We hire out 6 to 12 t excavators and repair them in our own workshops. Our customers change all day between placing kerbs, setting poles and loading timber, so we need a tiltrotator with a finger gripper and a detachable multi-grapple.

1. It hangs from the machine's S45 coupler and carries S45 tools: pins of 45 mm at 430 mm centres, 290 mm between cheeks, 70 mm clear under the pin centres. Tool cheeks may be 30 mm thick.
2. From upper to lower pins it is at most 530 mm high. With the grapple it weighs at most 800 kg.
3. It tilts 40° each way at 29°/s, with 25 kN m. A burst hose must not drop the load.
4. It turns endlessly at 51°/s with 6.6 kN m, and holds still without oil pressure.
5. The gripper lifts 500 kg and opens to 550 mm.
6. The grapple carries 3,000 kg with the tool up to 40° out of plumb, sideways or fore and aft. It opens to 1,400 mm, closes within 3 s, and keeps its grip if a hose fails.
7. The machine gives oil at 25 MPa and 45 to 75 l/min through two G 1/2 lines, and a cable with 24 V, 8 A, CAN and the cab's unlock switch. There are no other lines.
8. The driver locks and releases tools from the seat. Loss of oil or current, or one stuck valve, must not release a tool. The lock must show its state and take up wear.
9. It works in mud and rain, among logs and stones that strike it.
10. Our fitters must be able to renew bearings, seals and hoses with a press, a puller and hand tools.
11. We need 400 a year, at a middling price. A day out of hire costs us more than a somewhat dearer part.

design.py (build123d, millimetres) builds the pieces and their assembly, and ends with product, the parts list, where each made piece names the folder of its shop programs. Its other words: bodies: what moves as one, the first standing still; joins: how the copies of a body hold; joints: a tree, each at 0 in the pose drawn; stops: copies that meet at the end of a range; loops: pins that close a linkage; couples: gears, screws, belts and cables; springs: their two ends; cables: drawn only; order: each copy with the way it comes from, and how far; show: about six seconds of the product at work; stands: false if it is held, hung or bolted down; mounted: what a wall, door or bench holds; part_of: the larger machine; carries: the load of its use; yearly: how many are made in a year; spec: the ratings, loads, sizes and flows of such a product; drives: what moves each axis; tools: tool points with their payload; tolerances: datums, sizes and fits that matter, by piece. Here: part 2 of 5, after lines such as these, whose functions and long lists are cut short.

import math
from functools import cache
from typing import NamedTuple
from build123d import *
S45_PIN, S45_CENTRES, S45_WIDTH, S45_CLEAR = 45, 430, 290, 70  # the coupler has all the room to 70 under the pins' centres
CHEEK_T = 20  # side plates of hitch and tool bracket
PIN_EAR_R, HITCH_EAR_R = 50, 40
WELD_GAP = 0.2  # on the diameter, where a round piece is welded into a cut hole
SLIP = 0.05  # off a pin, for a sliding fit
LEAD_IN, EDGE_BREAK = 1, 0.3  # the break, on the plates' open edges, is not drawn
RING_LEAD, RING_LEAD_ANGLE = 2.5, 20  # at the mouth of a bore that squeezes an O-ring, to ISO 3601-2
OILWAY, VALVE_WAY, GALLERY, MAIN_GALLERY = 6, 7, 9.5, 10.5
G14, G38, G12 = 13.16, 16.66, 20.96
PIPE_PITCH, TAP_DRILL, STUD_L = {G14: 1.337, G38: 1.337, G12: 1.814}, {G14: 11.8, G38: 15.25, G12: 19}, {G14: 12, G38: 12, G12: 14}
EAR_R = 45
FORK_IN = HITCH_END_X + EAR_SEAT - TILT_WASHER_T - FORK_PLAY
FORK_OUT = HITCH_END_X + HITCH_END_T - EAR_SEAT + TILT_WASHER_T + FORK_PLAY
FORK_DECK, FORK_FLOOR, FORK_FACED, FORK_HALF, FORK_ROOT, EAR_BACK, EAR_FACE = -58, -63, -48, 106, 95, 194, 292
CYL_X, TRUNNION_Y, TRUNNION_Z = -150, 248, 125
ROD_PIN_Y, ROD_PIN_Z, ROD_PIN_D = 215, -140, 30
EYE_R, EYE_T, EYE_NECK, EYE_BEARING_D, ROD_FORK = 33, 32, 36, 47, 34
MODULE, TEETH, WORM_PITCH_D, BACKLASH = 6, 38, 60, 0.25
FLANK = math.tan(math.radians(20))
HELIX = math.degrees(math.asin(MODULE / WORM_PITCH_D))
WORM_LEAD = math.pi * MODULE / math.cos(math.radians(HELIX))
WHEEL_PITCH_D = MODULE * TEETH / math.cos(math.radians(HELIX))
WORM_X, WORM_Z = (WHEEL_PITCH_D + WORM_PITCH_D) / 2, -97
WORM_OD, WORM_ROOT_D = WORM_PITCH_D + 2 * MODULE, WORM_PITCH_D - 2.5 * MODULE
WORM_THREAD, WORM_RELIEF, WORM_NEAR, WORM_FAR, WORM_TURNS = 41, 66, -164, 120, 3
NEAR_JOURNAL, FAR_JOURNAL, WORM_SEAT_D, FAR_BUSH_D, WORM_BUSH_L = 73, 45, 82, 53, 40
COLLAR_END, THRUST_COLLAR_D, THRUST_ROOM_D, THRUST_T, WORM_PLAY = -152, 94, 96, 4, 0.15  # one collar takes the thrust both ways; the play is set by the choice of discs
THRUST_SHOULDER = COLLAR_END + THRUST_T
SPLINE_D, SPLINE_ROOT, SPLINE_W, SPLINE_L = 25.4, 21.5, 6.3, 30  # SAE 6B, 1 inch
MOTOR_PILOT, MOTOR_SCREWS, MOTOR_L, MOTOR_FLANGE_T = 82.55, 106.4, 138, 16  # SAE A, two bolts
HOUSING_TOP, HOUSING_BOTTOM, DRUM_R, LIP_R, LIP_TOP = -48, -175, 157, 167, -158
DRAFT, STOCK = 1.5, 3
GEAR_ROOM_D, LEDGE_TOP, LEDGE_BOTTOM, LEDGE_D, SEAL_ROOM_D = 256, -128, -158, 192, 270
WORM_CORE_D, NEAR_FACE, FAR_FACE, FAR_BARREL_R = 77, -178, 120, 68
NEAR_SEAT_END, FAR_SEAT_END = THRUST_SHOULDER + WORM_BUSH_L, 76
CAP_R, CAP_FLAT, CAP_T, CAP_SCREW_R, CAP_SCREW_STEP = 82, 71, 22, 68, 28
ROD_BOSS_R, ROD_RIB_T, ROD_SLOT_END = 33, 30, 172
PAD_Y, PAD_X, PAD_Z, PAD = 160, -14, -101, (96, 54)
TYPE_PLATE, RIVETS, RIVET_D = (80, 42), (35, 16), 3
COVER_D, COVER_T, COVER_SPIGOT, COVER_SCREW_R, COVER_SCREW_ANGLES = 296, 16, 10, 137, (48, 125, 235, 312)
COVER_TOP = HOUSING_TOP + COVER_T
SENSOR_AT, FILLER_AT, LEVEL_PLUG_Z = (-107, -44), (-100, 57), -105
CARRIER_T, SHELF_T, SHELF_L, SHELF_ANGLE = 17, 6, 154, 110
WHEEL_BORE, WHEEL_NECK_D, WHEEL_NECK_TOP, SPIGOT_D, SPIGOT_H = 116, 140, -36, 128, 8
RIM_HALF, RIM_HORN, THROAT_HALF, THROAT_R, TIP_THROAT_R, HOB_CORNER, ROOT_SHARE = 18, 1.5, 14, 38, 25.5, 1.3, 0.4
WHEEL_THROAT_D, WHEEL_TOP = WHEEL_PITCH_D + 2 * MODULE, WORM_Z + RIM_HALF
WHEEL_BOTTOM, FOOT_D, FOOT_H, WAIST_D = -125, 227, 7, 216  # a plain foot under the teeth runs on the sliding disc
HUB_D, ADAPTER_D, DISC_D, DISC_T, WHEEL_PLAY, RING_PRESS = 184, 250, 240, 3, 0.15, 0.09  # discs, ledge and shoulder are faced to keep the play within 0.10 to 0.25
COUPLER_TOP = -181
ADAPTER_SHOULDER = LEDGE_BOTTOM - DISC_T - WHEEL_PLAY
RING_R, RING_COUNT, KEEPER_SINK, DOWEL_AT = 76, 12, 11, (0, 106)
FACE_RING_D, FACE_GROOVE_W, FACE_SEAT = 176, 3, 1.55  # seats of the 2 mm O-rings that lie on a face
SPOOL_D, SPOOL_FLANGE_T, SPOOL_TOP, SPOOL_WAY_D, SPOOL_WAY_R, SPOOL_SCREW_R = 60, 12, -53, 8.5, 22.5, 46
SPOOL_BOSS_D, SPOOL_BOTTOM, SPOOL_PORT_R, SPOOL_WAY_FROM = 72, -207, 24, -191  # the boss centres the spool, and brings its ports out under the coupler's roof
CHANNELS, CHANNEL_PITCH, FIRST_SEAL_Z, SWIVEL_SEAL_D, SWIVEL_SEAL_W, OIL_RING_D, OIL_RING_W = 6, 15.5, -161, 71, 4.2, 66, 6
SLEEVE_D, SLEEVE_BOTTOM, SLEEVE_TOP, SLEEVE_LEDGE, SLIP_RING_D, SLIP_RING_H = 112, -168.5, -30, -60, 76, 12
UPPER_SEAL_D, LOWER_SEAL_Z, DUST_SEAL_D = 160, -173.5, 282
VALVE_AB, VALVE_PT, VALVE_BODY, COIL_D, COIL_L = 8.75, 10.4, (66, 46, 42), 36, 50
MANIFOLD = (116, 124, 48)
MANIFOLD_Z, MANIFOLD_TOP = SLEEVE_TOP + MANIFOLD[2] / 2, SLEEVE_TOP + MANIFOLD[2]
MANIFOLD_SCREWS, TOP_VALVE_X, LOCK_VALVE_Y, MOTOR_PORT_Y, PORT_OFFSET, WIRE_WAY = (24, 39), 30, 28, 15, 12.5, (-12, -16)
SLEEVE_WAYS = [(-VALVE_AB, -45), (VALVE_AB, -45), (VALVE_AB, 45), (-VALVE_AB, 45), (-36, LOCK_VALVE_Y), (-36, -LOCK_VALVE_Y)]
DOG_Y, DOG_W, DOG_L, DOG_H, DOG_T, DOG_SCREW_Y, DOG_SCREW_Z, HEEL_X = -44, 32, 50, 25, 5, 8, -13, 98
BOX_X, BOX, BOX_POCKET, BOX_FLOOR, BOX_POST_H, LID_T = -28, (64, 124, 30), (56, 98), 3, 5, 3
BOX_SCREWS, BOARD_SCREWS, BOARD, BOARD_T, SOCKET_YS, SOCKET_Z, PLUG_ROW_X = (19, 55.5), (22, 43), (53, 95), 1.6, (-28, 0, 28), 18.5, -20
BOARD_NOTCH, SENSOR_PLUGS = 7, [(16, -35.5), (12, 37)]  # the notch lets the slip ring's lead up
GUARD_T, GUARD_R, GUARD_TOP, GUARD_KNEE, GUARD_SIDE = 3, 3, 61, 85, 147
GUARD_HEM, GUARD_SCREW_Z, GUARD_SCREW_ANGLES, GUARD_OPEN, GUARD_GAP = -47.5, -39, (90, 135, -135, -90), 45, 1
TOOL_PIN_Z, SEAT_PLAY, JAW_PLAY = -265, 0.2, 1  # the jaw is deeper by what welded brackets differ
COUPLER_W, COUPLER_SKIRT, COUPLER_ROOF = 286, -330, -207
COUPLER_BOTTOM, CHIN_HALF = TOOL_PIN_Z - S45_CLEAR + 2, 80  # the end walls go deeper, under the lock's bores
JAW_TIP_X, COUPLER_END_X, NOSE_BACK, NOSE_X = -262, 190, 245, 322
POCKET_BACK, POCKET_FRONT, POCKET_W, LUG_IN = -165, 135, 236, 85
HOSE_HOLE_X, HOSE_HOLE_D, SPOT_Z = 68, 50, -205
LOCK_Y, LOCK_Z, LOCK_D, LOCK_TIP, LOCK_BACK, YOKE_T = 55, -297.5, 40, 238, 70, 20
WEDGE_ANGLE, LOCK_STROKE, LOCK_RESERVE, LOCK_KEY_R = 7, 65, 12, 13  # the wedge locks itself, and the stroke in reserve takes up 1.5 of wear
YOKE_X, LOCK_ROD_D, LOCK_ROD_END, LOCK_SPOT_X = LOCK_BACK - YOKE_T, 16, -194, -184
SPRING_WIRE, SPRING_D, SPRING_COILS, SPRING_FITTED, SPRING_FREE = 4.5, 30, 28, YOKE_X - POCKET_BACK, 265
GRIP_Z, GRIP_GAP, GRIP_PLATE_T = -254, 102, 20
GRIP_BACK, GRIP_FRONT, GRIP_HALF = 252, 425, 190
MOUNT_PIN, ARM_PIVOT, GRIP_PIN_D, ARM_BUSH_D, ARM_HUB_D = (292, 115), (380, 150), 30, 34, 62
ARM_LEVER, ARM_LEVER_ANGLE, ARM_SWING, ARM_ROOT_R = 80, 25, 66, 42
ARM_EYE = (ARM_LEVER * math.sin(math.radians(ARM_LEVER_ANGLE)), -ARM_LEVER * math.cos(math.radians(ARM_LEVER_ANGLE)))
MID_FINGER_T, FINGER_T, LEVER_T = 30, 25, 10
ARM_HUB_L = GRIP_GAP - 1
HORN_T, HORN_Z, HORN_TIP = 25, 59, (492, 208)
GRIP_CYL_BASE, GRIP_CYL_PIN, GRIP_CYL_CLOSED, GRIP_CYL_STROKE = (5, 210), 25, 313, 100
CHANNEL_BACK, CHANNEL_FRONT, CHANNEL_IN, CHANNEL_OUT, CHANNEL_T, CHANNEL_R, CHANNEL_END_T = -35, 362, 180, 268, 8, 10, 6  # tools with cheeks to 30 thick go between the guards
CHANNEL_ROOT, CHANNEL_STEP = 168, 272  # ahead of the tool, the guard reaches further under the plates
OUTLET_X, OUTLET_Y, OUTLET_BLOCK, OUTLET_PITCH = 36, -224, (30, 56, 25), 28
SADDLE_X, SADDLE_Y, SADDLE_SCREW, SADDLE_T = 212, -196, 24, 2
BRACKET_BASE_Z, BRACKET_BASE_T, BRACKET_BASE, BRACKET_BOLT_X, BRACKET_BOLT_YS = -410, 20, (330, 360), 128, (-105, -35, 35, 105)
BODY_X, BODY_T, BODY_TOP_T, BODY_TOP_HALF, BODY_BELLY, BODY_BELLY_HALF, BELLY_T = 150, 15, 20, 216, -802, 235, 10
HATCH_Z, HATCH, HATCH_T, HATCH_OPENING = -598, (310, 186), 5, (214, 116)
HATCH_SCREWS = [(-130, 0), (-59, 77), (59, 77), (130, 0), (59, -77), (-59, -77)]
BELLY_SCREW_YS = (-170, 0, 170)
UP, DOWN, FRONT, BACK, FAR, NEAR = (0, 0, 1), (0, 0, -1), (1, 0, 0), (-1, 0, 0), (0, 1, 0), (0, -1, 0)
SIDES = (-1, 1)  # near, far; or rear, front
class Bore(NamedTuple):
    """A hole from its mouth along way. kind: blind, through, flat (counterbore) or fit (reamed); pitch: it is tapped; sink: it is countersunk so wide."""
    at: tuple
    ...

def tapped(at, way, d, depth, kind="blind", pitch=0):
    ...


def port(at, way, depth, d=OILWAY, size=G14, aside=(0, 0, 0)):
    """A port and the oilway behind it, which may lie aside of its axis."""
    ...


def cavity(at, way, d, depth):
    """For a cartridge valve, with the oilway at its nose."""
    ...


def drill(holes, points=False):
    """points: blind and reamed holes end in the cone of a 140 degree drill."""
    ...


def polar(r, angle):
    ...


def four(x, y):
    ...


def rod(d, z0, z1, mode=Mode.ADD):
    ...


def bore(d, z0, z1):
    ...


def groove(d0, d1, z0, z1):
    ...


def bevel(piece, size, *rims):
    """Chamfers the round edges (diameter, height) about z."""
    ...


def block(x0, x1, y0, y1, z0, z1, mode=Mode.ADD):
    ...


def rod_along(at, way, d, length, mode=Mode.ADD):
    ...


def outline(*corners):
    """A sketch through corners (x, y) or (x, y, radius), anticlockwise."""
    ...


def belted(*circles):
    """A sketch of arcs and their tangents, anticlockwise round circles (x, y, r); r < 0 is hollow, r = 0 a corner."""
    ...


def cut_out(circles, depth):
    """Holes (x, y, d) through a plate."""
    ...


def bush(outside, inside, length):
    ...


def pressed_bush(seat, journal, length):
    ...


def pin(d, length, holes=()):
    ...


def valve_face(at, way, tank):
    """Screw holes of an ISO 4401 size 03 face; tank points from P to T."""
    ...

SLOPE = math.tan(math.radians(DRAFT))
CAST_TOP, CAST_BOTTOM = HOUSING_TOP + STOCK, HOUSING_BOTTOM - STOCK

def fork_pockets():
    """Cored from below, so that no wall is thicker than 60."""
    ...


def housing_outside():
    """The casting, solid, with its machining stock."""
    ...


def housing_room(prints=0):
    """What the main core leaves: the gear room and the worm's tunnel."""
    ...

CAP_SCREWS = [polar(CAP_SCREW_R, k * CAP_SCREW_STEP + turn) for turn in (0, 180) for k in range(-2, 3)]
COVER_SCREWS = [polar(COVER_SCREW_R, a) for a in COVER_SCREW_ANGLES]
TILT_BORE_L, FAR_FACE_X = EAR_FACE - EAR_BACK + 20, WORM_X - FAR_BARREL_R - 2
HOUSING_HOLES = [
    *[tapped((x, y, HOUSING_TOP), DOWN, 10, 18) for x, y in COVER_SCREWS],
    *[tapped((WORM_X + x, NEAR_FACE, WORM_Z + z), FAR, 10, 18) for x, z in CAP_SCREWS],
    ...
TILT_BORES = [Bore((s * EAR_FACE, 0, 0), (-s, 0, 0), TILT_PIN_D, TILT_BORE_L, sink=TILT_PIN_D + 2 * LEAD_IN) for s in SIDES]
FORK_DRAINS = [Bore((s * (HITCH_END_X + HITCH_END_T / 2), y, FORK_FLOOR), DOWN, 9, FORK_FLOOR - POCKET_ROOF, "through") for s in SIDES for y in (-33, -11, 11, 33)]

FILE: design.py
def make_rotor_housing():
    with BuildPart() as cuts:
        rod(2 * DRUM_R, HOUSING_TOP, CAST_TOP + 30)  # cover seat
        rod(2 * LIP_R, CAST_BOTTOM - 1, HOUSING_BOTTOM)
        revolve(Plane.XZ * outline((0, HOUSING_BOTTOM), (SEAL_ROOM_D / 2 + LEAD_IN, HOUSING_BOTTOM), (SEAL_ROOM_D / 2, HOUSING_BOTTOM + LEAD_IN), (SEAL_ROOM_D / 2, LEDGE_BOTTOM),
                                   (LEDGE_D / 2, LEDGE_BOTTOM), (LEDGE_D / 2, LEDGE_TOP), (GEAR_ROOM_D / 2, LEDGE_TOP), (GEAR_ROOM_D / 2, HOUSING_TOP - LEAD_IN),
                                   (GEAR_ROOM_D / 2 + LEAD_IN, HOUSING_TOP), (0, HOUSING_TOP)), Axis.Z)
        block(WORM_X - 100, WORM_X + 100, NEAR_FACE - 20, NEAR_FACE, -200, 0)  # faces for cap and motor
        block(FAR_FACE_X, WORM_X + 80, FAR_FACE, LIP_R + 1, -200, 0)
        rod_along((WORM_X, NEAR_FACE, WORM_Z), FAR, WORM_SEAT_D, NEAR_SEAT_END - NEAR_FACE)
        rod_along((WORM_X, NEAR_FACE, WORM_Z), FAR, THRUST_ROOM_D, THRUST_SHOULDER - NEAR_FACE)
        rod_along((WORM_X, FAR_FACE, WORM_Z), NEAR, WORM_SEAT_D, FAR_FACE - FAR_SEAT_END)
        for y, way, d in ((NEAR_FACE, FAR, THRUST_ROOM_D), (FAR_FACE, NEAR, WORM_SEAT_D)):  # lead-ins for the O-rings of cap and motor flange
            add(Solid.make_cone(d / 2 + RING_LEAD * math.tan(math.radians(RING_LEAD_ANGLE)), d / 2, RING_LEAD, Plane((WORM_X, y, WORM_Z), z_dir=way)))
        for s in SIDES:
            block(s * FORK_IN, s * FORK_OUT, -150, 150, FORK_FACED, EAR_R + 1)
            block(s * EAR_FACE, s * (EAR_FACE + 20), -80, 80, -120, EAR_R + 1)
            block(PAD_X - 60, PAD_X + 60, s * PAD_Y, s * (PAD_Y + 10), PAD_Z - 35, PAD_Z + 35)
            block(CYL_X - ROD_FORK / 2, CYL_X + ROD_FORK / 2, s * ROD_SLOT_END, s * (ROD_PIN_Y + 40), CAST_BOTTOM, WORM_Z)
            rod_along((CYL_X - 60, s * ROD_PIN_Y, ROD_PIN_Z), FRONT, ROD_PIN_D, 120)
    with BuildPart() as piece:
        add(housing_outside())
        add([housing_room() + cuts.part, *fork_pockets()], mode=Mode.SUBTRACT)
        drill(HOUSING_HOLES + FORK_DRAINS + TILT_BORES)
    return piece.part


def make_type_plate():
    with BuildPart() as piece:
        with BuildSketch():
            RectangleRounded(*TYPE_PLATE, 3)
        extrude(amount=1)
        cut_out([(x, y, RIVET_D + 0.4) for x, y in four(*RIVETS)], 1)
    return piece.part


# ---------------------------------------------------------------- worm drive
GAP_ROOT = WORM_LEAD / 2 + BACKLASH - 2.5 * MODULE * FLANK  # width of the worm's groove at its root


def spline(shrink=0):
    """Corners of the six-spline section."""
    w, tip, root = SPLINE_W / 2 - shrink, SPLINE_D / 2 - shrink, SPLINE_ROOT / 2 - shrink
    side = [(root, -math.asin(w / root)), (tip, -math.asin(w / tip)), (tip, math.asin(w / tip)), (root, math.asin(w / root)), (root, math.pi / 6)]
    return [polar(r, 60 * k + math.degrees(a)) for k in range(6) for r, a in side]


def worm_blank():
    with BuildPart() as piece:
        rod(THRUST_COLLAR_D, WORM_NEAR, COLLAR_END)
        rod(NEAR_JOURNAL - SLIP, COLLAR_END, -WORM_RELIEF)
        rod(WORM_OD, -WORM_THREAD, WORM_THREAD)
        rod(FAR_JOURNAL - SLIP, -WORM_RELIEF, WORM_FAR)
        bevel(piece, LEAD_IN, (THRUST_COLLAR_D, WORM_NEAR), (NEAR_JOURNAL - SLIP, -WORM_RELIEF), (FAR_JOURNAL - SLIP, WORM_FAR))
        bore(SPLINE_ROOT - 1, WORM_FAR - SPLINE_L - 8, WORM_FAR)
    return piece.part


def make_worm():
    root, out = WORM_ROOT_D / 2, WORM_OD / 2 + 0.5
    wide = GAP_ROOT / 2 + (out - root) * FLANK
    with BuildPart() as turn:
        with BuildLine():
            Helix(WORM_LEAD, WORM_LEAD, WORM_PITCH_D / 2)
        with BuildSketch(Plane.XZ):
            Polygon((root, -GAP_ROOT / 2), (out, -wide), (out, wide), (root, GAP_ROOT / 2), align=None)
        sweep(is_frenet=True)
    with BuildPart() as piece:
        add(worm_blank())
        for k in range(-WORM_TURNS, WORM_TURNS):
            add(Pos(0, 0, k * WORM_LEAD) * turn.part, mode=Mode.SUBTRACT)
        extrude(Plane.XY.offset(WORM_FAR - SPLINE_L) * outline(*spline()), SPLINE_L, mode=Mode.SUBTRACT)
    return piece.part


THRUST_GROOVE = (4, 1)
BUSH_GROOVE_R = NEAR_JOURNAL / 2 + 1.5


def make_near_worm_bush():
    with BuildPart() as piece:
        add(pressed_bush(WORM_SEAT_D, NEAR_JOURNAL, WORM_BUSH_L))
        block(0, BUSH_GROOVE_R, -THRUST_GROOVE[0], THRUST_GROOVE[0], 0, WORM_BUSH_L, Mode.SUBTRACT)  # leads the oil to the thrust discs
    return piece.part


def make_far_worm_bush():
    return pressed_bush(FAR_BUSH_D, FAR_JOURNAL, WORM_BUSH_L)


def make_thrust_disc():
    with BuildPart() as piece:
        rod(THRUST_ROOM_D - 0.4, 0, THRUST_T)
        bore(NEAR_JOURNAL + 0.3, 0, THRUST_T)
        with Locations((0, 0, THRUST_T)):
            for angle in (0, 90):  # oil grooves, toward the collar
                Box(THRUST_ROOM_D, THRUST_GROOVE[0], 2 * THRUST_GROOVE[1], rotation=(0, 0, angle), mode=Mode.SUBTRACT)
    return piece.part


CAP_SPIGOT = WORM_NEAR - WORM_PLAY - THRUST_T - NEAR_FACE
CAP_RING_Z, CAP_SINK = -5, 11
WORM_CAP_HOLES = [h for x, y in CAP_SCREWS for h in (Bore((x, y, CAP_T), DOWN, 11, CAP_T, "through"), Bore((x, y, CAP_T), DOWN, 17, CAP_SINK, "flat"))]
CAP_RECESS_D = 110


def make_worm_cap():
    with BuildPart() as piece:
        rod(2 * CAP_R, 0, CAP_T)
        rod(THRUST_ROOM_D - SLIP, -CAP_SPIGOT, 0)
        groove(THRUST_ROOM_D - 4.8, THRUST_ROOM_D, CAP_RING_Z - 2, CAP_RING_Z + 2)
        bevel(piece, 2, (2 * CAP_R, CAP_T))
        bevel(piece, LEAD_IN, (THRUST_ROOM_D - SLIP, -CAP_SPIGOT))
        bore(CAP_RECESS_D, CAP_T - 1, CAP_T)
        block(-CAP_R, CAP_R, -CAP_FLAT, CAP_FLAT, -CAP_SPIGOT, CAP_T, Mode.INTERSECT)
        drill(WORM_CAP_HOLES)
    return piece.part


CARRIER_NOSE, CARRIER_RING_Z = -WORM_BUSH_L - 1, -10
CARRIER_HOLES = [Bore((0, s * MOTOR_SCREWS / 2, CARRIER_T), DOWN, 13.5, CARRIER_T, "through") for s in SIDES]


def make_motor_flange():  # it takes no thrust
    with BuildPart() as piece:
        rod(2 * FAR_BARREL_R, 0, CARRIER_T)
        rod(WORM_SEAT_D - SLIP, CARRIER_NOSE, 0)
        groove(WORM_SEAT_D - 4.8, WORM_SEAT_D, CARRIER_RING_Z - 2, CARRIER_RING_Z + 2)
        bore(FAR_JOURNAL + 3, CARRIER_NOSE, CARRIER_T)
        bore(FAR_BUSH_D, CARRIER_NOSE, CARRIER_NOSE + WORM_BUSH_L + 0.5)
        bore(MOTOR_PILOT + SLIP, CARRIER_T - 7, CARRIER_T)
        bore(MOTOR_PILOT + 5, CARRIER_T - FACE_SEAT, CARRIER_T)  # O-ring round the motor's pilot
        bevel(piece, 0.3, (MOTOR_PILOT + SLIP, CARRIER_T - FACE_SEAT))
        bevel(piece, 0.5, (WORM_SEAT_D - SLIP, CARRIER_NOSE), (FAR_BUSH_D, CARRIER_NOSE))
        drill(CARRIER_HOLES)
    return piece.part


def make_motor_shelf():
    with BuildPart() as piece:
        revolve(Plane.XZ * outline((FAR_BARREL_R, 0), (FAR_BARREL_R + SHELF_T, 0), (FAR_BARREL_R + SHELF_T, SHELF_L), (FAR_BARREL_R, SHELF_L)), Axis.Z, SHELF_ANGLE)
    return piece.part


def throat_rise(z):
    """How far the worm's flanks have drawn back from the wheel, at z from its middle plane."""
    return THROAT_R - math.sqrt(THROAT_R**2 - z**2)


def tooth_gap(rise):
    """One gap across the wheel's axis, as the hob generates it there: the tooth is thicker by all the rise, the root higher by its share."""
    pitch, depth = WHEEL_PITCH_D / 2, 1.25 * MODULE - ROOT_SHARE * rise
    land = WORM_LEAD / 4 + BACKLASH / 2 - (rise + depth - HOB_CORNER) * FLANK - HOB_CORNER * math.hypot(1, FLANK)
    corner = [(land + polar(HOB_CORNER, a)[0], depth - HOB_CORNER + polar(HOB_CORNER, a)[1], a) for a in (90, 65, 40, 28, 20)]
    flank = [(corner[-1][0] + k * 2.75 * FLANK, corner[-1][1] - k * 2.75, 20) for k in range(6)]

    def cut_by(side, across, down, normal):
        along = down / math.tan(math.radians(normal))
        return Vector(pitch - down, side * along).rotate(Axis.Z, side * math.degrees((across - along) / pitch))

    with BuildSketch() as gap:
        with BuildLine():
            roots, flanks = ([Spline([cut_by(s, *p) for p in points]) for s in SIDES] for points in (corner, flank))
            Line(roots[0] @ 0, roots[1] @ 0)
            Line(flanks[0] @ 1, flanks[1] @ 1)
        make_face()
    return gap.sketch


RING = [polar(RING_R, 360 / RING_COUNT * (k + 0.5)) for k in range(RING_COUNT)]
KEEPERS, WHEEL_DOWEL = [(s * RING_R, 0) for s in SIDES], (0, -RING_R)  # the spigot centres the wheel, one dowel clocks it, and the bolt ring carries the torque
WHEEL_HOLES = [*[tapped((x, y, WHEEL_BOTTOM), UP, 16, 34) for x, y in RING], *[tapped((x, y, WHEEL_BOTTOM), UP, 10, 19) for x, y in KEEPERS],  # all blind, so that no gear oil gets out
               Bore((*WHEEL_DOWEL, WHEEL_BOTTOM), UP, 12, 17, "fit")]


def wheel_blank():
    with BuildPart() as piece:
        rod(WHEEL_THROAT_D + 2 * RIM_HORN, WORM_Z - RIM_HALF, WHEEL_TOP)
        rod(WAIST_D, WHEEL_BOTTOM, WORM_Z)
        rod(FOOT_D, WHEEL_BOTTOM, WHEEL_BOTTOM + FOOT_H)
        rod(WHEEL_NECK_D, WHEEL_BOTTOM, WHEEL_NECK_TOP)
        bore(WHEEL_BORE, WHEEL_BOTTOM, WHEEL_NECK_TOP)
        bore(SPIGOT_D, WHEEL_BOTTOM, WHEEL_BOTTOM + SPIGOT_H + 0.5)
        bevel(piece, LEAD_IN, (SPIGOT_D, WHEEL_BOTTOM), (FOOT_D, WHEEL_BOTTOM), (WHEEL_BORE, WHEEL_NECK_TOP))
        bevel(piece, 2, (WHEEL_NECK_D, WHEEL_NECK_TOP))
    return piece.part


def make_worm_wheel():  # throated, so that the worm bears along lines
    twist = math.degrees(math.tan(math.radians(HELIX)) / (WHEEL_PITCH_D / 2))
    with BuildPart() as gap:  # beyond the throat the teeth's ends are relieved, to let the oil in
        loft([Pos(0, 0, WORM_Z + z) * Rot(0, 0, twist * z) * tooth_gap(throat_rise(min(abs(z), THROAT_HALF))) for z in [(RIM_HALF + 0.5) * k / 6 for k in range(-6, 7)]])
    with BuildPart() as piece:
        add(wheel_blank())
        with Locations((0, 0, WORM_Z)):
            Torus(WHEEL_THROAT_D / 2 + TIP_THROAT_R, TIP_THROAT_R, mode=Mode.SUBTRACT)
        with PolarLocations(0, TEETH):
            add(gap.part, mode=Mode.SUBTRACT)
        drill(WHEEL_HOLES)
    return piece.part


ADAPTER_HOLES = [*[Bore((x, y, WHEEL_BOTTOM), DOWN, d, WHEEL_BOTTOM - COUPLER_TOP, "through") for spots, d in ((RING, 17), (KEEPERS, 11)) for x, y in spots],
                 Bore((*WHEEL_DOWEL, WHEEL_BOTTOM), DOWN, 12, 17, "fit"),
                 *[Bore((x, y, COUPLER_TOP), UP, 17, KEEPER_SINK, "flat") for x, y in KEEPERS], Bore((*DOWEL_AT, COUPLER_TOP), UP, 12, 17, "fit")]


def adapter_blank():
    with BuildPart() as piece:
        rod(ADAPTER_D, COUPLER_TOP, ADAPTER_SHOULDER)
        rod(HUB_D - SLIP, COUPLER_TOP, WHEEL_BOTTOM)
        rod(SPIGOT_D - 2 * SLIP, COUPLER_TOP, WHEEL_BOTTOM + SPIGOT_H)
        bore(WHEEL_BORE, COUPLER_TOP, WHEEL_BOTTOM + SPIGOT_H)
        bevel(piece, LEAD_IN, (ADAPTER_D, ADAPTER_SHOULDER), (HUB_D - SLIP, WHEEL_BOTTOM), (WHEEL_BORE, COUPLER_TOP), (SPIGOT_D - 2 * SLIP, WHEEL_BOTTOM + SPIGOT_H))
    return piece.part


def make_adapter_plate():
    with BuildPart() as piece:
        add(adapter_blank())
        groove(FACE_RING_D - FACE_GROOVE_W, FACE_RING_D + FACE_GROOVE_W, WHEEL_BOTTOM - FACE_SEAT, WHEEL_BOTTOM)  # outside all the screws
        drill(ADAPTER_HOLES)
    return piece.part


def make_slide_bearing():
    return bush(LEDGE_D + RING_PRESS, HUB_D + SLIP + RING_PRESS, LEDGE_TOP - LEDGE_BOTTOM)


def make_sliding_disc():
    with BuildPart() as piece:
        rod(DISC_D, 0, DISC_T)
        bore(HUB_D + 0.5, 0, DISC_T)
    return piece.part


HEELS = [(HEEL_X, DOG_Y + s * (DOG_W / 2 + 6.4)) for s in SIDES]
COVER_RING_Z = HOUSING_TOP - COVER_SPIGOT / 2
COVER_HOLES = [*[Bore((x, y, COVER_TOP), DOWN, 11, COVER_T, "through") for x, y in COVER_SCREWS], *[Bore((x, y, COVER_TOP), DOWN, 12, 14, "fit") for x, y in HEELS],
               tapped((*SENSOR_AT, COVER_TOP), DOWN, 12, COVER_T + COVER_SPIGOT, "through", 1), tapped((*FILLER_AT, COVER_TOP), DOWN, 16, COVER_T + COVER_SPIGOT, "through", 1.5)]
COVER_RIM_HOLES = [tapped((*polar(GUARD_SIDE, a), GUARD_SCREW_Z), (*polar(-1, a), 0), 6, 11) for a in GUARD_SCREW_ANGLES]


def cover_blank():
    bottom = HOUSING_TOP - COVER_SPIGOT
    with BuildPart() as piece:
        rod(COVER_D, HOUSING_TOP, COVER_TOP)
        rod(GEAR_ROOM_D - 2 * SLIP, bottom, HOUSING_TOP)
        groove(GEAR_ROOM_D - 4.8, GEAR_ROOM_D, COVER_RING_Z - 2, COVER_RING_Z + 2)
        bore(WHEEL_NECK_D + 1, bottom, COVER_TOP)
        bore(UPPER_SEAL_D, bottom, HOUSING_TOP)
        bevel(piece, LEAD_IN, (GEAR_ROOM_D - 2 * SLIP, bottom), (UPPER_SEAL_D, bottom))
    return piece.part


def make_top_cover():
    with BuildPart() as piece:
        add(cover_blank())
        with BuildSketch(Plane.XY.offset(HOUSING_TOP - COVER_SPIGOT)):
            RegularPolygon(GUARD_SIDE, 8, major_radius=False, rotation=22.5)  # flats for the guard
        extrude(amount=COVER_T + COVER_SPIGOT, mode=Mode.INTERSECT)
        drill(COVER_HOLES + COVER_RIM_HOLES)
    return piece.part


# ---------------------------------------------------------------- swivel, valve block and controller
SWIVEL_SEALS = [FIRST_SEAL_Z + k * CHANNEL_PITCH for k in range(CHANNELS + 1)]
OIL_RINGS = [z + CHANNEL_PITCH / 2 for z in SWIVEL_SEALS[:-1]]
SPOOL_ANGLES = [360 / CHANNELS * k for k in (0, 1, 4, 5, 2, 3)]  # two ways each for gripper, tool and lock
SPOOL_SCREWS = [polar(SPOOL_SCREW_R, a) for a in (45, 135, 225, 315)]
CIRCLIP_Z = SLEEVE_LEDGE + 0.2
SPOOL_PORTS = [((*polar(SPOOL_PORT_R, a), SPOOL_BOTTOM), UP) for a in SPOOL_ANGLES]
SPOOL_HOLES = [*[tapped(*mouth, G14, STUD_L[G14] + 2, pitch=PIPE_PITCH[G14]) for mouth in SPOOL_PORTS],
               *[Bore((*polar(SPOOL_WAY_R, a), SPOOL_WAY_FROM), UP, SPOOL_WAY_D, z + 3 - SPOOL_WAY_FROM) for a, z in zip(SPOOL_ANGLES, OIL_RINGS)],  # from the floor of each port
               *[Bore((*polar(SPOOL_D / 2, a), z), (*polar(-1, a), 0), OILWAY, SPOOL_D / 2 - SPOOL_WAY_R, sink=8) for a, z in zip(SPOOL_ANGLES, OIL_RINGS)],  # no edge to cut the seals
               *[tapped((x, y, COUPLER_TOP), UP, 8, SPOOL_FLANGE_T, "through") for x, y in SPOOL_SCREWS]]


def spool_blank():
    d = SPOOL_D - SLIP
    with BuildPart() as piece:
        rod(WHEEL_BORE - 2 * SLIP, COUPLER_TOP, COUPLER_TOP + SPOOL_FLANGE_T)
        rod(SPOOL_BOSS_D - SLIP, SPOOL_BOTTOM, COUPLER_TOP)
        rod(d, COUPLER_TOP, SPOOL_TOP)
        bore(10, SPOOL_BOTTOM, SPOOL_TOP)
        groove(SPOOL_D - 3, SPOOL_D, CIRCLIP_Z, CIRCLIP_Z + 2.15)
        bevel(piece, LEAD_IN, (d, SPOOL_TOP), (WHEEL_BORE - 2 * SLIP, COUPLER_TOP + SPOOL_FLANGE_T), (SPOOL_BOSS_D - SLIP, SPOOL_BOTTOM))
    return piece.part


def make_swivel_spool():
    with BuildPart() as piece:
        add(spool_blank())
        drill(SPOOL_HOLES)
    return piece.part


SLEEVE_ANGLES = [math.degrees(math.atan2(y, x)) for x, y in SLEEVE_WAYS]
SLEEVE_PLUGS = [((*polar(SLEEVE_D / 2, a), z), (*polar(-1, a), 0)) for a, z in zip(SLEEVE_ANGLES, OIL_RINGS)]
SLEEVE_HOLES = [*[Bore((x, y, SLEEVE_TOP), DOWN, GALLERY, SLEEVE_TOP - z + 2) for (x, y), z in zip(SLEEVE_WAYS, OIL_RINGS)],
                *[Bore((x, y, SLEEVE_TOP), DOWN, 13, 1.15, "flat") for x, y in SLEEVE_WAYS],
                *[h for at, way in SLEEVE_PLUGS for h in (tapped(at, way, 6, 7, "through"), Bore(at, way, 5, (SLEEVE_D - SPOOL_D) / 2 + 1, "through"))],
                *[tapped((x, y, SLEEVE_TOP), DOWN, 8, 16) for x, y in four(*MANIFOLD_SCREWS)]]


def sleeve_blank():
    with BuildPart() as piece:
        rod(SLEEVE_D, SLEEVE_BOTTOM, SLEEVE_TOP)
        bore(SPOOL_D, SLEEVE_BOTTOM, SLEEVE_TOP)
        for d, width, heights in ((SWIVEL_SEAL_D, SWIVEL_SEAL_W, SWIVEL_SEALS), (OIL_RING_D, OIL_RING_W, OIL_RINGS)):
            for z in heights:
                bore(d, z - width / 2, z + width / 2)
        bore(SLIP_RING_D - 2, SLEEVE_LEDGE, SLEEVE_TOP)
        bore(SLIP_RING_D, SLEEVE_TOP - SLIP_RING_H, SLEEVE_TOP)
        bevel(piece, LEAD_IN, (SPOOL_D, SLEEVE_BOTTOM), (SLEEVE_D, SLEEVE_BOTTOM))
    return piece.part


def make_swivel_sleeve():
    with BuildPart() as piece:
        add(sleeve_blank())
        drill(SLEEVE_HOLES)
    return piece.part


_mx, _my = MANIFOLD[0] / 2, MANIFOLD[1] / 2
P_Z, T_Z = MANIFOLD_Z + VALVE_PT, MANIFOLD_Z - VALVE_PT
MANIFOLD_PORTS = {"P": ((-_mx, 0, MANIFOLD_Z + PORT_OFFSET), FRONT), "T": ((-_mx, 0, MANIFOLD_Z - PORT_OFFSET), FRONT),
                  "A": ((_mx, MOTOR_PORT_Y, MANIFOLD_Z), BACK), "B": ((_mx, -MOTOR_PORT_Y, MANIFOLD_Z), BACK)}
LOCK_VALVES, LOCK_TANK_X = [((-_mx, s * LOCK_VALVE_Y, P_Z), FRONT) for s in SIDES], -44
MANIFOLD_PLUGS = [*[((LOCK_TANK_X, s * LOCK_VALVE_Y, MANIFOLD_TOP), DOWN) for s in SIDES], *[((LOCK_TANK_X, s * _my, MANIFOLD_Z - PORT_OFFSET), (0, -s, 0)) for s in SIDES]]
BOX_SCREW_AT = [(BOX_X + x, y) for x, y in four(*BOX_SCREWS)]
MANIFOLD_HOLES = [
    *port(*MANIFOLD_PORTS["P"], _mx + TOP_VALVE_X - VALVE_PT, MAIN_GALLERY, G38), *port(*MANIFOLD_PORTS["T"], _mx + TOP_VALVE_X + VALVE_PT, MAIN_GALLERY, G38),  # galleries
    *[Bore((0, s * _my, z), (0, -s, 0), VALVE_WAY, _my) for s in SIDES for z in (P_Z, T_Z)],  # to both side valves
    *[Bore((x, s * _my, MANIFOLD_Z), (0, -s, 0), VALVE_WAY, 21) for s in SIDES for x in (-VALVE_AB, VALVE_AB)],
    *[Bore((x, y, SLEEVE_TOP), UP, d, z - SLEEVE_TOP) for (x, y), (d, z) in zip(SLEEVE_WAYS, [(VALVE_WAY, MANIFOLD_Z)] * 4 + [(4, P_Z - 2)] * 2)],  # down to the swivel
    *[Bore((TOP_VALVE_X + x, y, MANIFOLD_TOP), DOWN, VALVE_WAY, MANIFOLD_TOP - z) for x, y, z in ((-VALVE_PT, 0, P_Z), (VALVE_PT, 0, T_Z - 3), (0, -VALVE_AB, MANIFOLD_Z - 2), (0, VALVE_AB, MANIFOLD_Z - 2))],
    *[h for name, s in zip("AB", SIDES) for h in port(*MANIFOLD_PORTS[name], _mx - TOP_VALVE_X + 2, 9, G38, (0, 3 * s, 0))],
    # the lock valves' three-way cavities: pressure at the nose, swivel way 5 or 6 in the middle, tank by the thread
    *[h for mouth in LOCK_VALVES for h in cavity(*mouth, 5, _mx)],
    *[h for plug, depth in zip(MANIFOLD_PLUGS, [MANIFOLD[2] / 2 + PORT_OFFSET] * 2 + [_my] * 2) for h in (tapped(*plug, 6, 6.5), Bore(*plug, 5, depth))],
    *valve_face((TOP_VALVE_X, 0, MANIFOLD_TOP), DOWN, FRONT), *[h for s in SIDES for h in valve_face((0, s * _my, MANIFOLD_Z), (0, -s, 0), DOWN)],
    *[h for x, y in four(*MANIFOLD_SCREWS) for h in (Bore((x, y, MANIFOLD_TOP), DOWN, 9, MANIFOLD[2], "through"), Bore((x, y, MANIFOLD_TOP), DOWN, 14, 8.5, "flat"))],
    *[tapped((x, y, MANIFOLD_TOP), DOWN, 5, 8.5) for x, y in BOX_SCREW_AT], *[tapped((_mx, DOG_Y + s * DOG_SCREW_Y, DOG_SCREW_Z), BACK, 8, 13) for s in SIDES],
    Bore((*WIRE_WAY, MANIFOLD_TOP), DOWN, 8, MANIFOLD[2], "through")]


def make_main_manifold():
    with BuildPart() as piece:
        block(-_mx, _mx, -_my, _my, SLEEVE_TOP, MANIFOLD_TOP)
        drill(MANIFOLD_HOLES, points=True)
    return piece.part


DOG_HOLES = [Bore((DOG_T, s * DOG_SCREW_Y, DOG_SCREW_Z - SLEEVE_TOP), BACK, 9, DOG_T, "through") for s in SIDES]


def make_driving_dog():
    with BuildPart() as piece:
        extrude(Plane.XZ * outline((0, 0), (DOG_L, 0), (DOG_L, DOG_T), (DOG_T, DOG_T), (DOG_T, DOG_H), (0, DOG_H)), DOG_W / 2, both=True)
        drill(DOG_HOLES)
    return piece.part


BOARD_Z, BOX_CORNER, POST_ROOM = BOX_FLOOR + BOX_POST_H, 6, (36, 78)
GASKET_T, REBATE_W, REBATE_H = 1, 2.7, 0.8
BOX_HOLES = [*[Bore((x, y, BOX[2]), DOWN, 5.5, BOX[2], "through") for x, y in four(*BOX_SCREWS)], *[tapped((x, y, BOARD_Z), DOWN, 3, 5.5) for x, y in four(*BOARD_SCREWS)],
             Bore((WIRE_WAY[0] - BOX_X, WIRE_WAY[1], BOX_FLOOR), DOWN, 8, BOX_FLOOR, "through"),
             *[tapped((-BOX[0] / 2, y, SOCKET_Z), FRONT, 16, (BOX[0] - BOX_POCKET[0]) / 2, "through", 1.5) for y in SOCKET_YS]]


def round_pocket(more):
    with BuildSketch() as flat:
        RectangleRounded(*[side + 2 * more for side in BOX_POCKET], BOX_CORNER + more)
    return flat.sketch


def make_controller_box():
    with BuildPart() as piece:
        with BuildSketch():
            RectangleRounded(*BOX[:2], BOX_CORNER)
        extrude(amount=BOX[2])
        extrude(Plane.XY.offset(BOARD_Z) * round_pocket(0), BOX[2], mode=Mode.SUBTRACT)
        with BuildSketch(Plane.XY.offset(BOX_FLOOR)):
            RectangleRounded(BOX_POCKET[0], POST_ROOM[1], BOX_CORNER)  # leaves a ledge at each end for the board
        extrude(amount=BOX_POST_H, mode=Mode.SUBTRACT)
        extrude(Plane.XY.offset(BOX[2]) * round_pocket(REBATE_W), -REBATE_H, mode=Mode.SUBTRACT)
        drill(BOX_HOLES)
    return piece.part


def make_lid_gasket():
    with BuildPart() as piece:
        extrude(round_pocket(REBATE_W - 0.2), GASKET_T)
        extrude(round_pocket(0), GASKET_T, mode=Mode.SUBTRACT)
    return piece.part


def make_controller_lid():
    with BuildPart() as piece:
        with BuildSketch():
            RectangleRounded(*BOX[:2], BOX_CORNER)
        extrude(amount=LID_T)
        cut_out([(x, y, 5.5) for x, y in four(*BOX_SCREWS)], LID_T)
    return piece.part


def make_controller_board():
    with BuildPart() as piece:
        with BuildSketch():
            RectangleRounded(*BOARD, 4)
            with Locations((BOARD[0] / 2, WIRE_WAY[1])):
                RectangleRounded(BOARD[0] - 2 * (WIRE_WAY[0] - BOX_X) + BOARD_NOTCH, BOARD_NOTCH, 2, mode=Mode.SUBTRACT)
        extrude(amount=BOARD_T)
        cut_out([(x, y, 3.2) for x, y in four(*BOARD_SCREWS)], BOARD_T)
    return piece.part


GUARD_SLOPE = (GUARD_SIDE - GUARD_KNEE - GUARD_R) * math.sqrt(2)
GUARD_NECK, GUARD_SKIRT = GUARD_KNEE * math.tan(math.pi / 8) - 1.5, GUARD_SIDE * math.tan(math.pi / 8) - 1
GUARD_SKIRT_L = GUARD_TOP - (GUARD_SIDE - GUARD_KNEE) - GUARD_HEM
GUARD_PETALS = {  # length of the slope, half its width at the end, length of the skirt; the motor's hoses leave under the short one, the others at the open rear
    angle: (GUARD_SLOPE / 2, (GUARD_NECK + GUARD_SKIRT) / 2, 0) if angle == GUARD_OPEN else (GUARD_SLOPE, GUARD_SKIRT, GUARD_SKIRT_L) for angle in range(-135, 180, 45)}


def guard_top():
    return [(c * GUARD_KNEE - s * w, s * GUARD_KNEE + c * w) for c, s in (polar(1, 45 * k) for k in range(8)) for w in (-GUARD_NECK, GUARD_NECK)]


def guard_petal(angle, length, half, skirt):
    """One side of the octagon: a bend, the slope, a bend and the skirt."""
    def bend(plane, reach):
        extrude(plane * Rot(90, 0, 0) * belt_of_bend, reach, both=True)
        return plane.location * Pos(0, 0, -GUARD_R) * Rot(0, 45, 0) * Pos(0, 0, GUARD_R)

    with BuildSketch() as arc:
        with Locations((0, -GUARD_R)):
            Circle(GUARD_R + GUARD_T)
            Circle(GUARD_R, mode=Mode.SUBTRACT)
        Polygon((0, -GUARD_R), (20, 20 - GUARD_R), (0, 20), align=None, mode=Mode.INTERSECT)
    belt_of_bend = arc.sketch
    with BuildPart() as piece:
        slope = bend(Plane(Rot(0, 0, angle) * Pos(GUARD_KNEE, 0, GUARD_TOP)), GUARD_NECK)
        extrude(slope * outline((0, -GUARD_NECK), (length, -half), (length, half), (0, GUARD_NECK)), GUARD_T)
        if skirt:
            extrude(bend(Plane(slope * Pos(length, 0, 0)), half) * outline((0, -half), (skirt, -half), (skirt, half), (0, half)), GUARD_T)
    return piece.part


def valve_guard(side):
    """One half. With the unit tilted it draws out sideways under the hitch, and the hoses stay on."""
    with BuildPart() as piece:
        extrude(Plane.XY.offset(GUARD_TOP) * outline(*guard_top()), GUARD_T)
        add([guard_petal(angle, *sizes) for angle, sizes in GUARD_PETALS.items() if angle * side >= 0])
        block(-LIP_R, LIP_R, side * GUARD_GAP / 2, side * LIP_R, GUARD_HEM - 1, GUARD_TOP + 2 * GUARD_T, Mode.INTERSECT)
        drill([Bore((*polar(GUARD_SIDE, a), GUARD_SCREW_Z), (*polar(1, a), 0), 7, GUARD_T, "through") for a in GUARD_SCREW_ANGLES if a * side > 0])
    return piece.part


def make_near_valve_guard():
    return valve_guard(-1)


def make_far_valve_guard():
    return valve_guard(1)


# ---------------------------------------------------------------- quick coupler: parted under the boss on its top
COUPLER_PARTING, COUPLER_BOSS_D, NOSE_UNDER = COUPLER_TOP - 7, COUPLER_W - 2, 228
NOSE_TOP, NOSE_BOTTOM = GRIP_Z + GRIP_GAP / 2 - 0.3, GRIP_Z - GRIP_GAP / 2 + 0.3
SEAT_D, SEAT_FLARE = S45_PIN + SEAT_PLAY, 9
SENSOR_Z, LOCK_PAD, LOCK_SPOT_W = TOOL_PIN_Z + 6, (164, LOCK_Z + 23), 44
SENSOR_SEAT = (44, SENSOR_Z + 13)  # width and top
DRAINS = [(x, s * y) for x, y in ((-135, 92), (112, 100)) for s in SIDES]  # they also hold the casting on the mill


def tapering(x0, x1, y0, y1, r, z, grow):
    """A rounded block from the parting down to z; grow: 1 widens on the way down, -1 narrows."""
    depth = COUPLER_PARTING - z
    more = SLOPE * depth * (grow > 0)
    with BuildPart() as piece:
        with BuildSketch(Plane.XY.offset(z if grow > 0 else COUPLER_PARTING)):
            with Locations(((x0 + x1) / 2, (y0 + y1) / 2)):
                RectangleRounded(x1 - x0 + 2 * more, y1 - y0 + 2 * more, r + more)
        extrude(amount=grow * depth, taper=DRAFT)
    return piece.part

@cache
def coupler_casting():
    half = COUPLER_W / 2
    with BuildPart() as piece:
        add(tapering(JAW_TIP_X, NOSE_X, -half, half, 12, COUPLER_BOTTOM, -1))
        extrude(Plane.XZ * outline((JAW_TIP_X - 9, COUPLER_PARTING), (JAW_TIP_X - 9, -290), (-214, COUPLER_BOTTOM, 30), (NOSE_UNDER - 34, COUPLER_BOTTOM, 10), (NOSE_UNDER - 4, NOSE_BOTTOM - STOCK),
                                   (NOSE_X + 9, NOSE_BOTTOM - STOCK), (NOSE_X + 9, COUPLER_PARTING)), half + 9, both=True, mode=Mode.INTERSECT)
        add(tapering(JAW_TIP_X - 60, -COUPLER_END_X, -LUG_IN - 8, LUG_IN + 8, 10, COUPLER_BOTTOM, 1), mode=Mode.SUBTRACT)
        add(tapering(COUPLER_END_X - 4, NOSE_X + 60, -LUG_IN, LUG_IN, 10, COUPLER_BOTTOM, 1), mode=Mode.SUBTRACT)
        with BuildPart(mode=Mode.SUBTRACT) as pocket:
            add(tapering(POCKET_BACK + 6, POCKET_FRONT - 4, -POCKET_W / 2, POCKET_W / 2, 24, COUPLER_BOTTOM - 1, 1))
            block(-300, 300, -200, 200, COUPLER_ROOF, COUPLER_PARTING, Mode.SUBTRACT)
            fillet(pocket.edges().group_by(Axis.Z)[-1], 8)
        with BuildSketch(Plane.XY.offset(COUPLER_PARTING)):
            Circle(COUPLER_BOSS_D / 2)
        extrude(amount=COUPLER_TOP + STOCK - COUPLER_PARTING, taper=2 * DRAFT)
    return piece.part


COUPLER_HOLES = [
    *[Bore((x, y, COUPLER_TOP), DOWN, 17, 27, "through") for x, y in RING], *[Bore((x, y, COUPLER_TOP), DOWN, 9, 27, "through") for x, y in SPOOL_SCREWS],
    Bore((*DOWEL_AT, COUPLER_TOP), DOWN, 12, 15, "fit"),
    *[Bore((x, y, COUPLER_ROOF - 1), UP, d, SPOT_Z - COUPLER_ROOF + 1, "flat") for spots, d in ((RING, 26), (SPOOL_SCREWS, 16)) for x, y in spots],
    *[Bore((-COUPLER_END_X, s * LOCK_Y, LOCK_Z), FRONT, LOCK_ROD_D + 0.5, 26, "through") for s in SIDES],
    Bore((-COUPLER_END_X, 0, LOCK_Z), FRONT, 13.5, 26, "through"),
    tapped((-COUPLER_END_X, 0, SENSOR_Z), FRONT, 12, 32, "through", 1)]

DRAIN_HOLES = [Bore((x, y, COUPLER_TOP), DOWN, 9, 27, "through") for x, y in DRAINS]


def make_coupler_frame():
    half, front, rear = COUPLER_W / 2 + 1, S45_CENTRES / 2, -S45_CENTRES / 2
    with BuildPart() as piece:
        add(coupler_casting())
        block(JAW_TIP_X - 1, NOSE_X + 1, -half, half, COUPLER_TOP, COUPLER_TOP + STOCK, Mode.SUBTRACT)
        block(NOSE_BACK, NOSE_X + 1, -half, half, NOSE_TOP, COUPLER_TOP, Mode.SUBTRACT)  # the gripper's plates take the nose between them
        block(NOSE_UNDER, NOSE_X + 1, -half, half, COUPLER_BOTTOM, NOSE_BOTTOM, Mode.SUBTRACT)
        with BuildSketch(Plane.XZ):
            with Locations((rear + JAW_PLAY - 50, TOOL_PIN_Z)):
                SlotCenterToCenter(100, SEAT_D)  # the jaw
            add(belted((front, TOOL_PIN_Z, SEAT_D / 2), (front - SEAT_FLARE, TOOL_PIN_Z - 100, SEAT_D / 2), (front, TOOL_PIN_Z - 100, SEAT_D / 2)))  # the seat, which the pin swings into
            with Locations((HOSE_HOLE_X, GRIP_Z)):
                Circle(HOSE_HOLE_D / 2)
        extrude(amount=half, both=True, mode=Mode.SUBTRACT)
        with BuildSketch(Plane.XY.offset(COUPLER_BOTTOM)):
            with Locations((POCKET_BACK + 11, 0)):
                RectangleRounded(22, LOCK_PAD[0], 10)  # seat of lock cylinder and springs
            with Locations((LOCK_SPOT_X - 11, 0)):
                RectangleRounded(22, LOCK_SPOT_W, 10)  # and of the cylinder's screw
        extrude(amount=LOCK_PAD[1] - COUPLER_BOTTOM, mode=Mode.SUBTRACT)
        with BuildSketch(Plane.XY.offset(COUPLER_BOTTOM)):
            with Locations((POCKET_BACK + 11, 0)):
                RectangleRounded(22, SENSOR_SEAT[0], 10)  # seat of the sensor's lock nut
        extrude(amount=SENSOR_SEAT[1] - COUPLER_BOTTOM, mode=Mode.SUBTRACT)
        bore(SPOOL_BOSS_D, COUPLER_ROOF - 1, COUPLER_TOP)
        for s in SIDES:
            block(JAW_TIP_X, NOSE_X, s * CHIN_HALF, s * half, COUPLER_BOTTOM, COUPLER_SKIRT, Mode.SUBTRACT)
            rod_along((POCKET_FRONT - 9, s * LOCK_Y, LOCK_Z), FRONT, LOCK_D, 70, Mode.SUBTRACT)
            rod_along((MOUNT_PIN[0], s * MOUNT_PIN[1], NOSE_TOP), DOWN, GRIP_PIN_D, GRIP_GAP, Mode.SUBTRACT)
        drill(COUPLER_HOLES + DRAIN_HOLES)
    return piece.part


LOCK_L, WEDGE_SLOPE = LOCK_TIP - LOCK_BACK, math.tan(math.radians(WEDGE_ANGLE))
WEDGE_DROP = LOCK_Z + LOCK_D / 2 - TOOL_PIN_Z + S45_PIN / 2 * math.hypot(1, WEDGE_SLOPE) + (LOCK_TIP - S45_CENTRES / 2) * WEDGE_SLOPE  # at the tip, for the flat to touch the pin
LOCK_BOLT_HOLES = [tapped((0, 0, 0), UP, 12, 24), Bore((0, -LOCK_KEY_R, 0), UP, 6, 12, "fit")]  # a dowel keeps the wedge upward


def lock_bolt_blank():
    return pin(LOCK_D - 2 * SLIP, LOCK_L, LOCK_BOLT_HOLES[:1])


def make_lock_bolt():
    with BuildPart() as piece:
        add(lock_bolt_blank())
        extrude(Plane.YZ * outline((LOCK_D / 2, LOCK_L - WEDGE_DROP / WEDGE_SLOPE), (LOCK_D / 2, LOCK_L), (LOCK_D / 2 - WEDGE_DROP, LOCK_L)), LOCK_D, both=True, mode=Mode.SUBTRACT)
        drill(LOCK_BOLT_HOLES[1:])
    return piece.part


def make_lock_yoke():
    with BuildPart() as piece:
        with BuildSketch():
            SlotCenterToCenter(2 * LOCK_Y, 44)
        extrude(amount=YOKE_T)
        drill(YOKE_HOLES)
    return piece.part


YOKE_HOLES = [*[Bore((x, 0, YOKE_T), DOWN, 12.5, YOKE_T, "through") for x in (-LOCK_Y, 0, LOCK_Y)], *[Bore((s * LOCK_Y, -LOCK_KEY_R, YOKE_T), DOWN, 6.2, 12) for s in SIDES]]
LOCK_ROD_L, LOCK_ROD_STUD = YOKE_X - LOCK_ROD_END, YOKE_T + 20
LOCK_ROD_HOLES = [Bore((LOCK_ROD_D / 2, 0, 7), BACK, 5, LOCK_ROD_D, "through")]  # for a tommy bar


def make_indicator_rod():
    with BuildPart() as piece:
        rod(LOCK_ROD_D, 0, LOCK_ROD_L)
        rod(12, 0, LOCK_ROD_L + LOCK_ROD_STUD)
        bevel(piece, LEAD_IN, (LOCK_ROD_D, 0), (12, LOCK_ROD_L + LOCK_ROD_STUD))
        drill(LOCK_ROD_HOLES)
    return piece.part


def make_lock_spring():
    with BuildPart() as piece:
        rod(SPRING_D, 0, SPRING_FITTED)
        bore(SPRING_D - 2 * SPRING_WIRE, 0, SPRING_FITTED)
    return piece.part


# ---------------------------------------------------------------- finger gripper
GRIP_PINS = [(x, s * y) for x, y in (MOUNT_PIN, ARM_PIVOT) for s in SIDES]
GRIP_PIN_L = GRIP_GAP + 2 * GRIP_PLATE_T
GRIP_PLATE_HOLES = [h for s in SIDES for h in (
    tapped((ARM_PIVOT[0], s * GRIP_HALF, GRIP_PLATE_T / 2), (0, -s, 0), 10, GRIP_HALF - ARM_PIVOT[1] - 10, "through"),
    Bore((MOUNT_PIN[0], s * GRIP_HALF, GRIP_PLATE_T / 2), (0, -s, 0), 10.5, 40),
    tapped((MOUNT_PIN[0], s * GRIP_HALF, GRIP_PLATE_T / 2), (0, -s, 0), 10, GRIP_HALF - MOUNT_PIN[1] - 10, "through"))]


def make_gripper_plate():
    half = [(GRIP_FRONT, GRIP_HALF), (272, GRIP_HALF, 6), (272, 141, 8), (GRIP_BACK, 135, 6)]
    with BuildPart() as piece:
        extrude(outline(*half, *[(x, -y, *r) for x, y, *r in half[::-1]]), GRIP_PLATE_T)
        cut_out([(*p, GRIP_PIN_D) for p in GRIP_PINS], GRIP_PLATE_T)
        drill(GRIP_PLATE_HOLES)
    return piece.part


def make_gripper_horn():
    x, y = HORN_TIP
    with BuildPart() as piece:
        extrude(belted((GRIP_FRONT, -GRIP_HALF, 0), (x, -y, 16), (x + 84, 0, -124), (x, y, 16), (GRIP_FRONT, GRIP_HALF, 0)), HORN_T)
    return piece.part


WEB_BACK, WEB_T = 335, 12


def make_gripper_web():
    with BuildPart() as piece:
        block(WEB_BACK, GRIP_FRONT, -GRIP_GAP / 2, GRIP_GAP / 2, 0, WEB_T)
    return piece.part


CHANNEL_CUT, CHANNEL_CUT_Y = 325, 226
CHANNEL_HOLES = [Bore((GRIP_CYL_BASE[0], -GRIP_CYL_BASE[1], GRIP_GAP / 2), DOWN, GRIP_CYL_PIN, GRIP_GAP, "through")]
SADDLE_HOLES = [tapped((SADDLE_X + s * SADDLE_SCREW, SADDLE_Y, GRIP_GAP / 2), DOWN, 8, CHANNEL_T, "through") for s in SIDES]


def make_cylinder_guard():
    half, t, r = GRIP_GAP / 2, CHANNEL_T, CHANNEL_R
    with BuildPart() as piece:
        extrude(Plane.YZ.offset(CHANNEL_BACK) * outline((-CHANNEL_OUT, -half, r + t), (-CHANNEL_ROOT, -half), (-CHANNEL_ROOT, t - half), (t - CHANNEL_OUT, t - half, r), (t - CHANNEL_OUT, half - t, r),
                                                        (-CHANNEL_ROOT, half - t), (-CHANNEL_ROOT, half), (-CHANNEL_OUT, half, r + t)), CHANNEL_FRONT - CHANNEL_BACK)
        extrude(outline((CHANNEL_CUT, -CHANNEL_ROOT), (CHANNEL_FRONT, -CHANNEL_CUT_Y), (CHANNEL_FRONT, -CHANNEL_ROOT)), half, both=True, mode=Mode.SUBTRACT)  # room for the arm
        block(CHANNEL_BACK, CHANNEL_STEP, -CHANNEL_IN, -CHANNEL_ROOT, -half, half, Mode.SUBTRACT)  # and for the tool
        drill(CHANNEL_HOLES + SADDLE_HOLES)
    return piece.part


def make_guard_end():
    half, r = GRIP_GAP / 2 - 3, CHANNEL_R + CHANNEL_T - 3
    with BuildPart() as piece:
        extrude(outline((3 - CHANNEL_OUT, -half, r), (-CHANNEL_IN, -half), (-CHANNEL_IN, half), (3 - CHANNEL_OUT, half, r)), CHANNEL_END_T)
    return piece.part


OUTLET_HOLES = [tapped((OUTLET_BLOCK[0] / 2, s * OUTLET_PITCH / 2, OUTLET_BLOCK[2] - 10), BACK, G14, OUTLET_BLOCK[0], "through", PIPE_PITCH[G14]) for s in SIDES]


def make_outlet_block():
    with BuildPart() as piece:
        Box(*OUTLET_BLOCK, align=(Align.CENTER, Align.CENTER, Align.MIN))
        drill(OUTLET_HOLES)
    return piece.part


def finger(thickness):
    with BuildPart() as piece:
        extrude(belted((0, 0, ARM_ROOT_R), (85, 220, 250), (316, 306, 9), (75, 250, -212)), thickness)
        bore(ARM_HUB_D + WELD_GAP, 0, thickness)
    return piece.part


def make_middle_finger():
    return finger(MID_FINGER_T)


def make_outer_finger():
    return finger(FINGER_T)


def make_arm_lever():
    with BuildPart() as piece:
        extrude(belted((0, 0, ARM_ROOT_R - 4), (*ARM_EYE, 26), (100, -2, 22)), LEVER_T)
        cut_out([(0, 0, ARM_HUB_D + WELD_GAP), (*ARM_EYE, GRIP_CYL_PIN)], LEVER_T)
    return piece.part


def make_arm_hub():
    with BuildPart() as piece:
        rod(ARM_HUB_D, 0, ARM_HUB_L)
        bore(ARM_BUSH_D, 0, ARM_HUB_L)
        bevel(piece, 5, (ARM_HUB_D, 0), (ARM_HUB_D, ARM_HUB_L))  # weld preparation
        bevel(piece, 0.5, (ARM_BUSH_D, 0), (ARM_BUSH_D, ARM_HUB_L))
    return piece.part


GRIP_PIN_HOLES = [Bore((GRIP_PIN_D / 2, 0, z), BACK, 10.5, GRIP_PIN_D, "through") for z in (GRIP_PLATE_T / 2, GRIP_PIN_L - GRIP_PLATE_T / 2)]  # the locking screws stand in them


def make_gripper_pin():
    return pin(GRIP_PIN_D - SLIP, GRIP_PIN_L, GRIP_PIN_HOLES)


CLEVIS_HEAD, CLEVIS_END, CLIP_T = 4, 3.8, 1.2
EYE_PIN_GRIP = MID_FINGER_T + 2 * LEVER_T
EYE_PIN_D, BASE_PIN_D = GRIP_CYL_PIN - SLIP, GRIP_CYL_PIN + 0.04  # the base pin is pressed into the guard


def clevis_pin(d, grip):
    with BuildPart() as piece:
        rod(GRIP_CYL_PIN + 7, 0, CLEVIS_HEAD)
        rod(d, -grip - CLEVIS_END, 0)
        groove(23.9, d + 1, -grip - 1.5, -grip - 0.2)  # DIN 471
        bevel(piece, LEAD_IN, (GRIP_CYL_PIN + 7, CLEVIS_HEAD))
        bevel(piece, 0.5, (d, -grip - CLEVIS_END))
    return piece.part


def make_eye_pin():
    return clevis_pin(EYE_PIN_D, EYE_PIN_GRIP)


def make_base_pin():
    return clevis_pin(BASE_PIN_D, GRIP_GAP)


# ---------------------------------------------------------------- grapple
BRACKET_SIDE_Z, BRACKET_FOOT_X = BRACKET_BASE_Z + BRACKET_BASE_T, 148
BRACKET_BOLTS = [(s * BRACKET_BOLT_X, y) for s in SIDES for y in BRACKET_BOLT_YS]


def make_bracket_side():
    x = S45_CENTRES / 2
    with BuildPart() as piece:
        extrude(belted((BRACKET_FOOT_X, BRACKET_SIDE_Z, 0), (x, TOOL_PIN_Z, PIN_EAR_R), (85, -270, -62), (-85, -270, -62), (-x, TOOL_PIN_Z, PIN_EAR_R), (-BRACKET_FOOT_X, BRACKET_SIDE_Z, 0)), CHEEK_T)
        cut_out([(s * x, TOOL_PIN_Z, S45_PIN + WELD_GAP) for s in SIDES], CHEEK_T)
    return piece.part


def make_bracket_base():
    with BuildPart() as piece:
        with BuildSketch():
            RectangleRounded(*BRACKET_BASE, 12)
            RectangleRounded(150, 170, 30, mode=Mode.SUBTRACT)
        extrude(amount=BRACKET_BASE_T)
        cut_out([(*p, 17.5) for p in BRACKET_BOLTS], BRACKET_BASE_T)
    return piece.part


BODY_TOP_HOLES = [tapped((x, y, BODY_TOP_T), DOWN, 16, BODY_TOP_T, "through") for x, y in BRACKET_BOLTS]


def make_body_top():
    with BuildPart() as piece:
        with BuildSketch():
            Rectangle(2 * (BODY_X + BODY_T), 2 * BODY_TOP_HALF)
            RectangleRounded(150, 170, 30, mode=Mode.SUBTRACT)
        extrude(amount=BODY_TOP_T)
        drill(BODY_TOP_HOLES)
    return piece.part


BODY_SIDE_HOLES = [*[tapped((y, HATCH_Z + z, BODY_T), DOWN, 12, BODY_T, "through") for y, z in HATCH_SCREWS], *[tapped((y, BODY_BELLY, BODY_T / 2), FAR, 8, 18) for y in BELLY_SCREW_YS]]
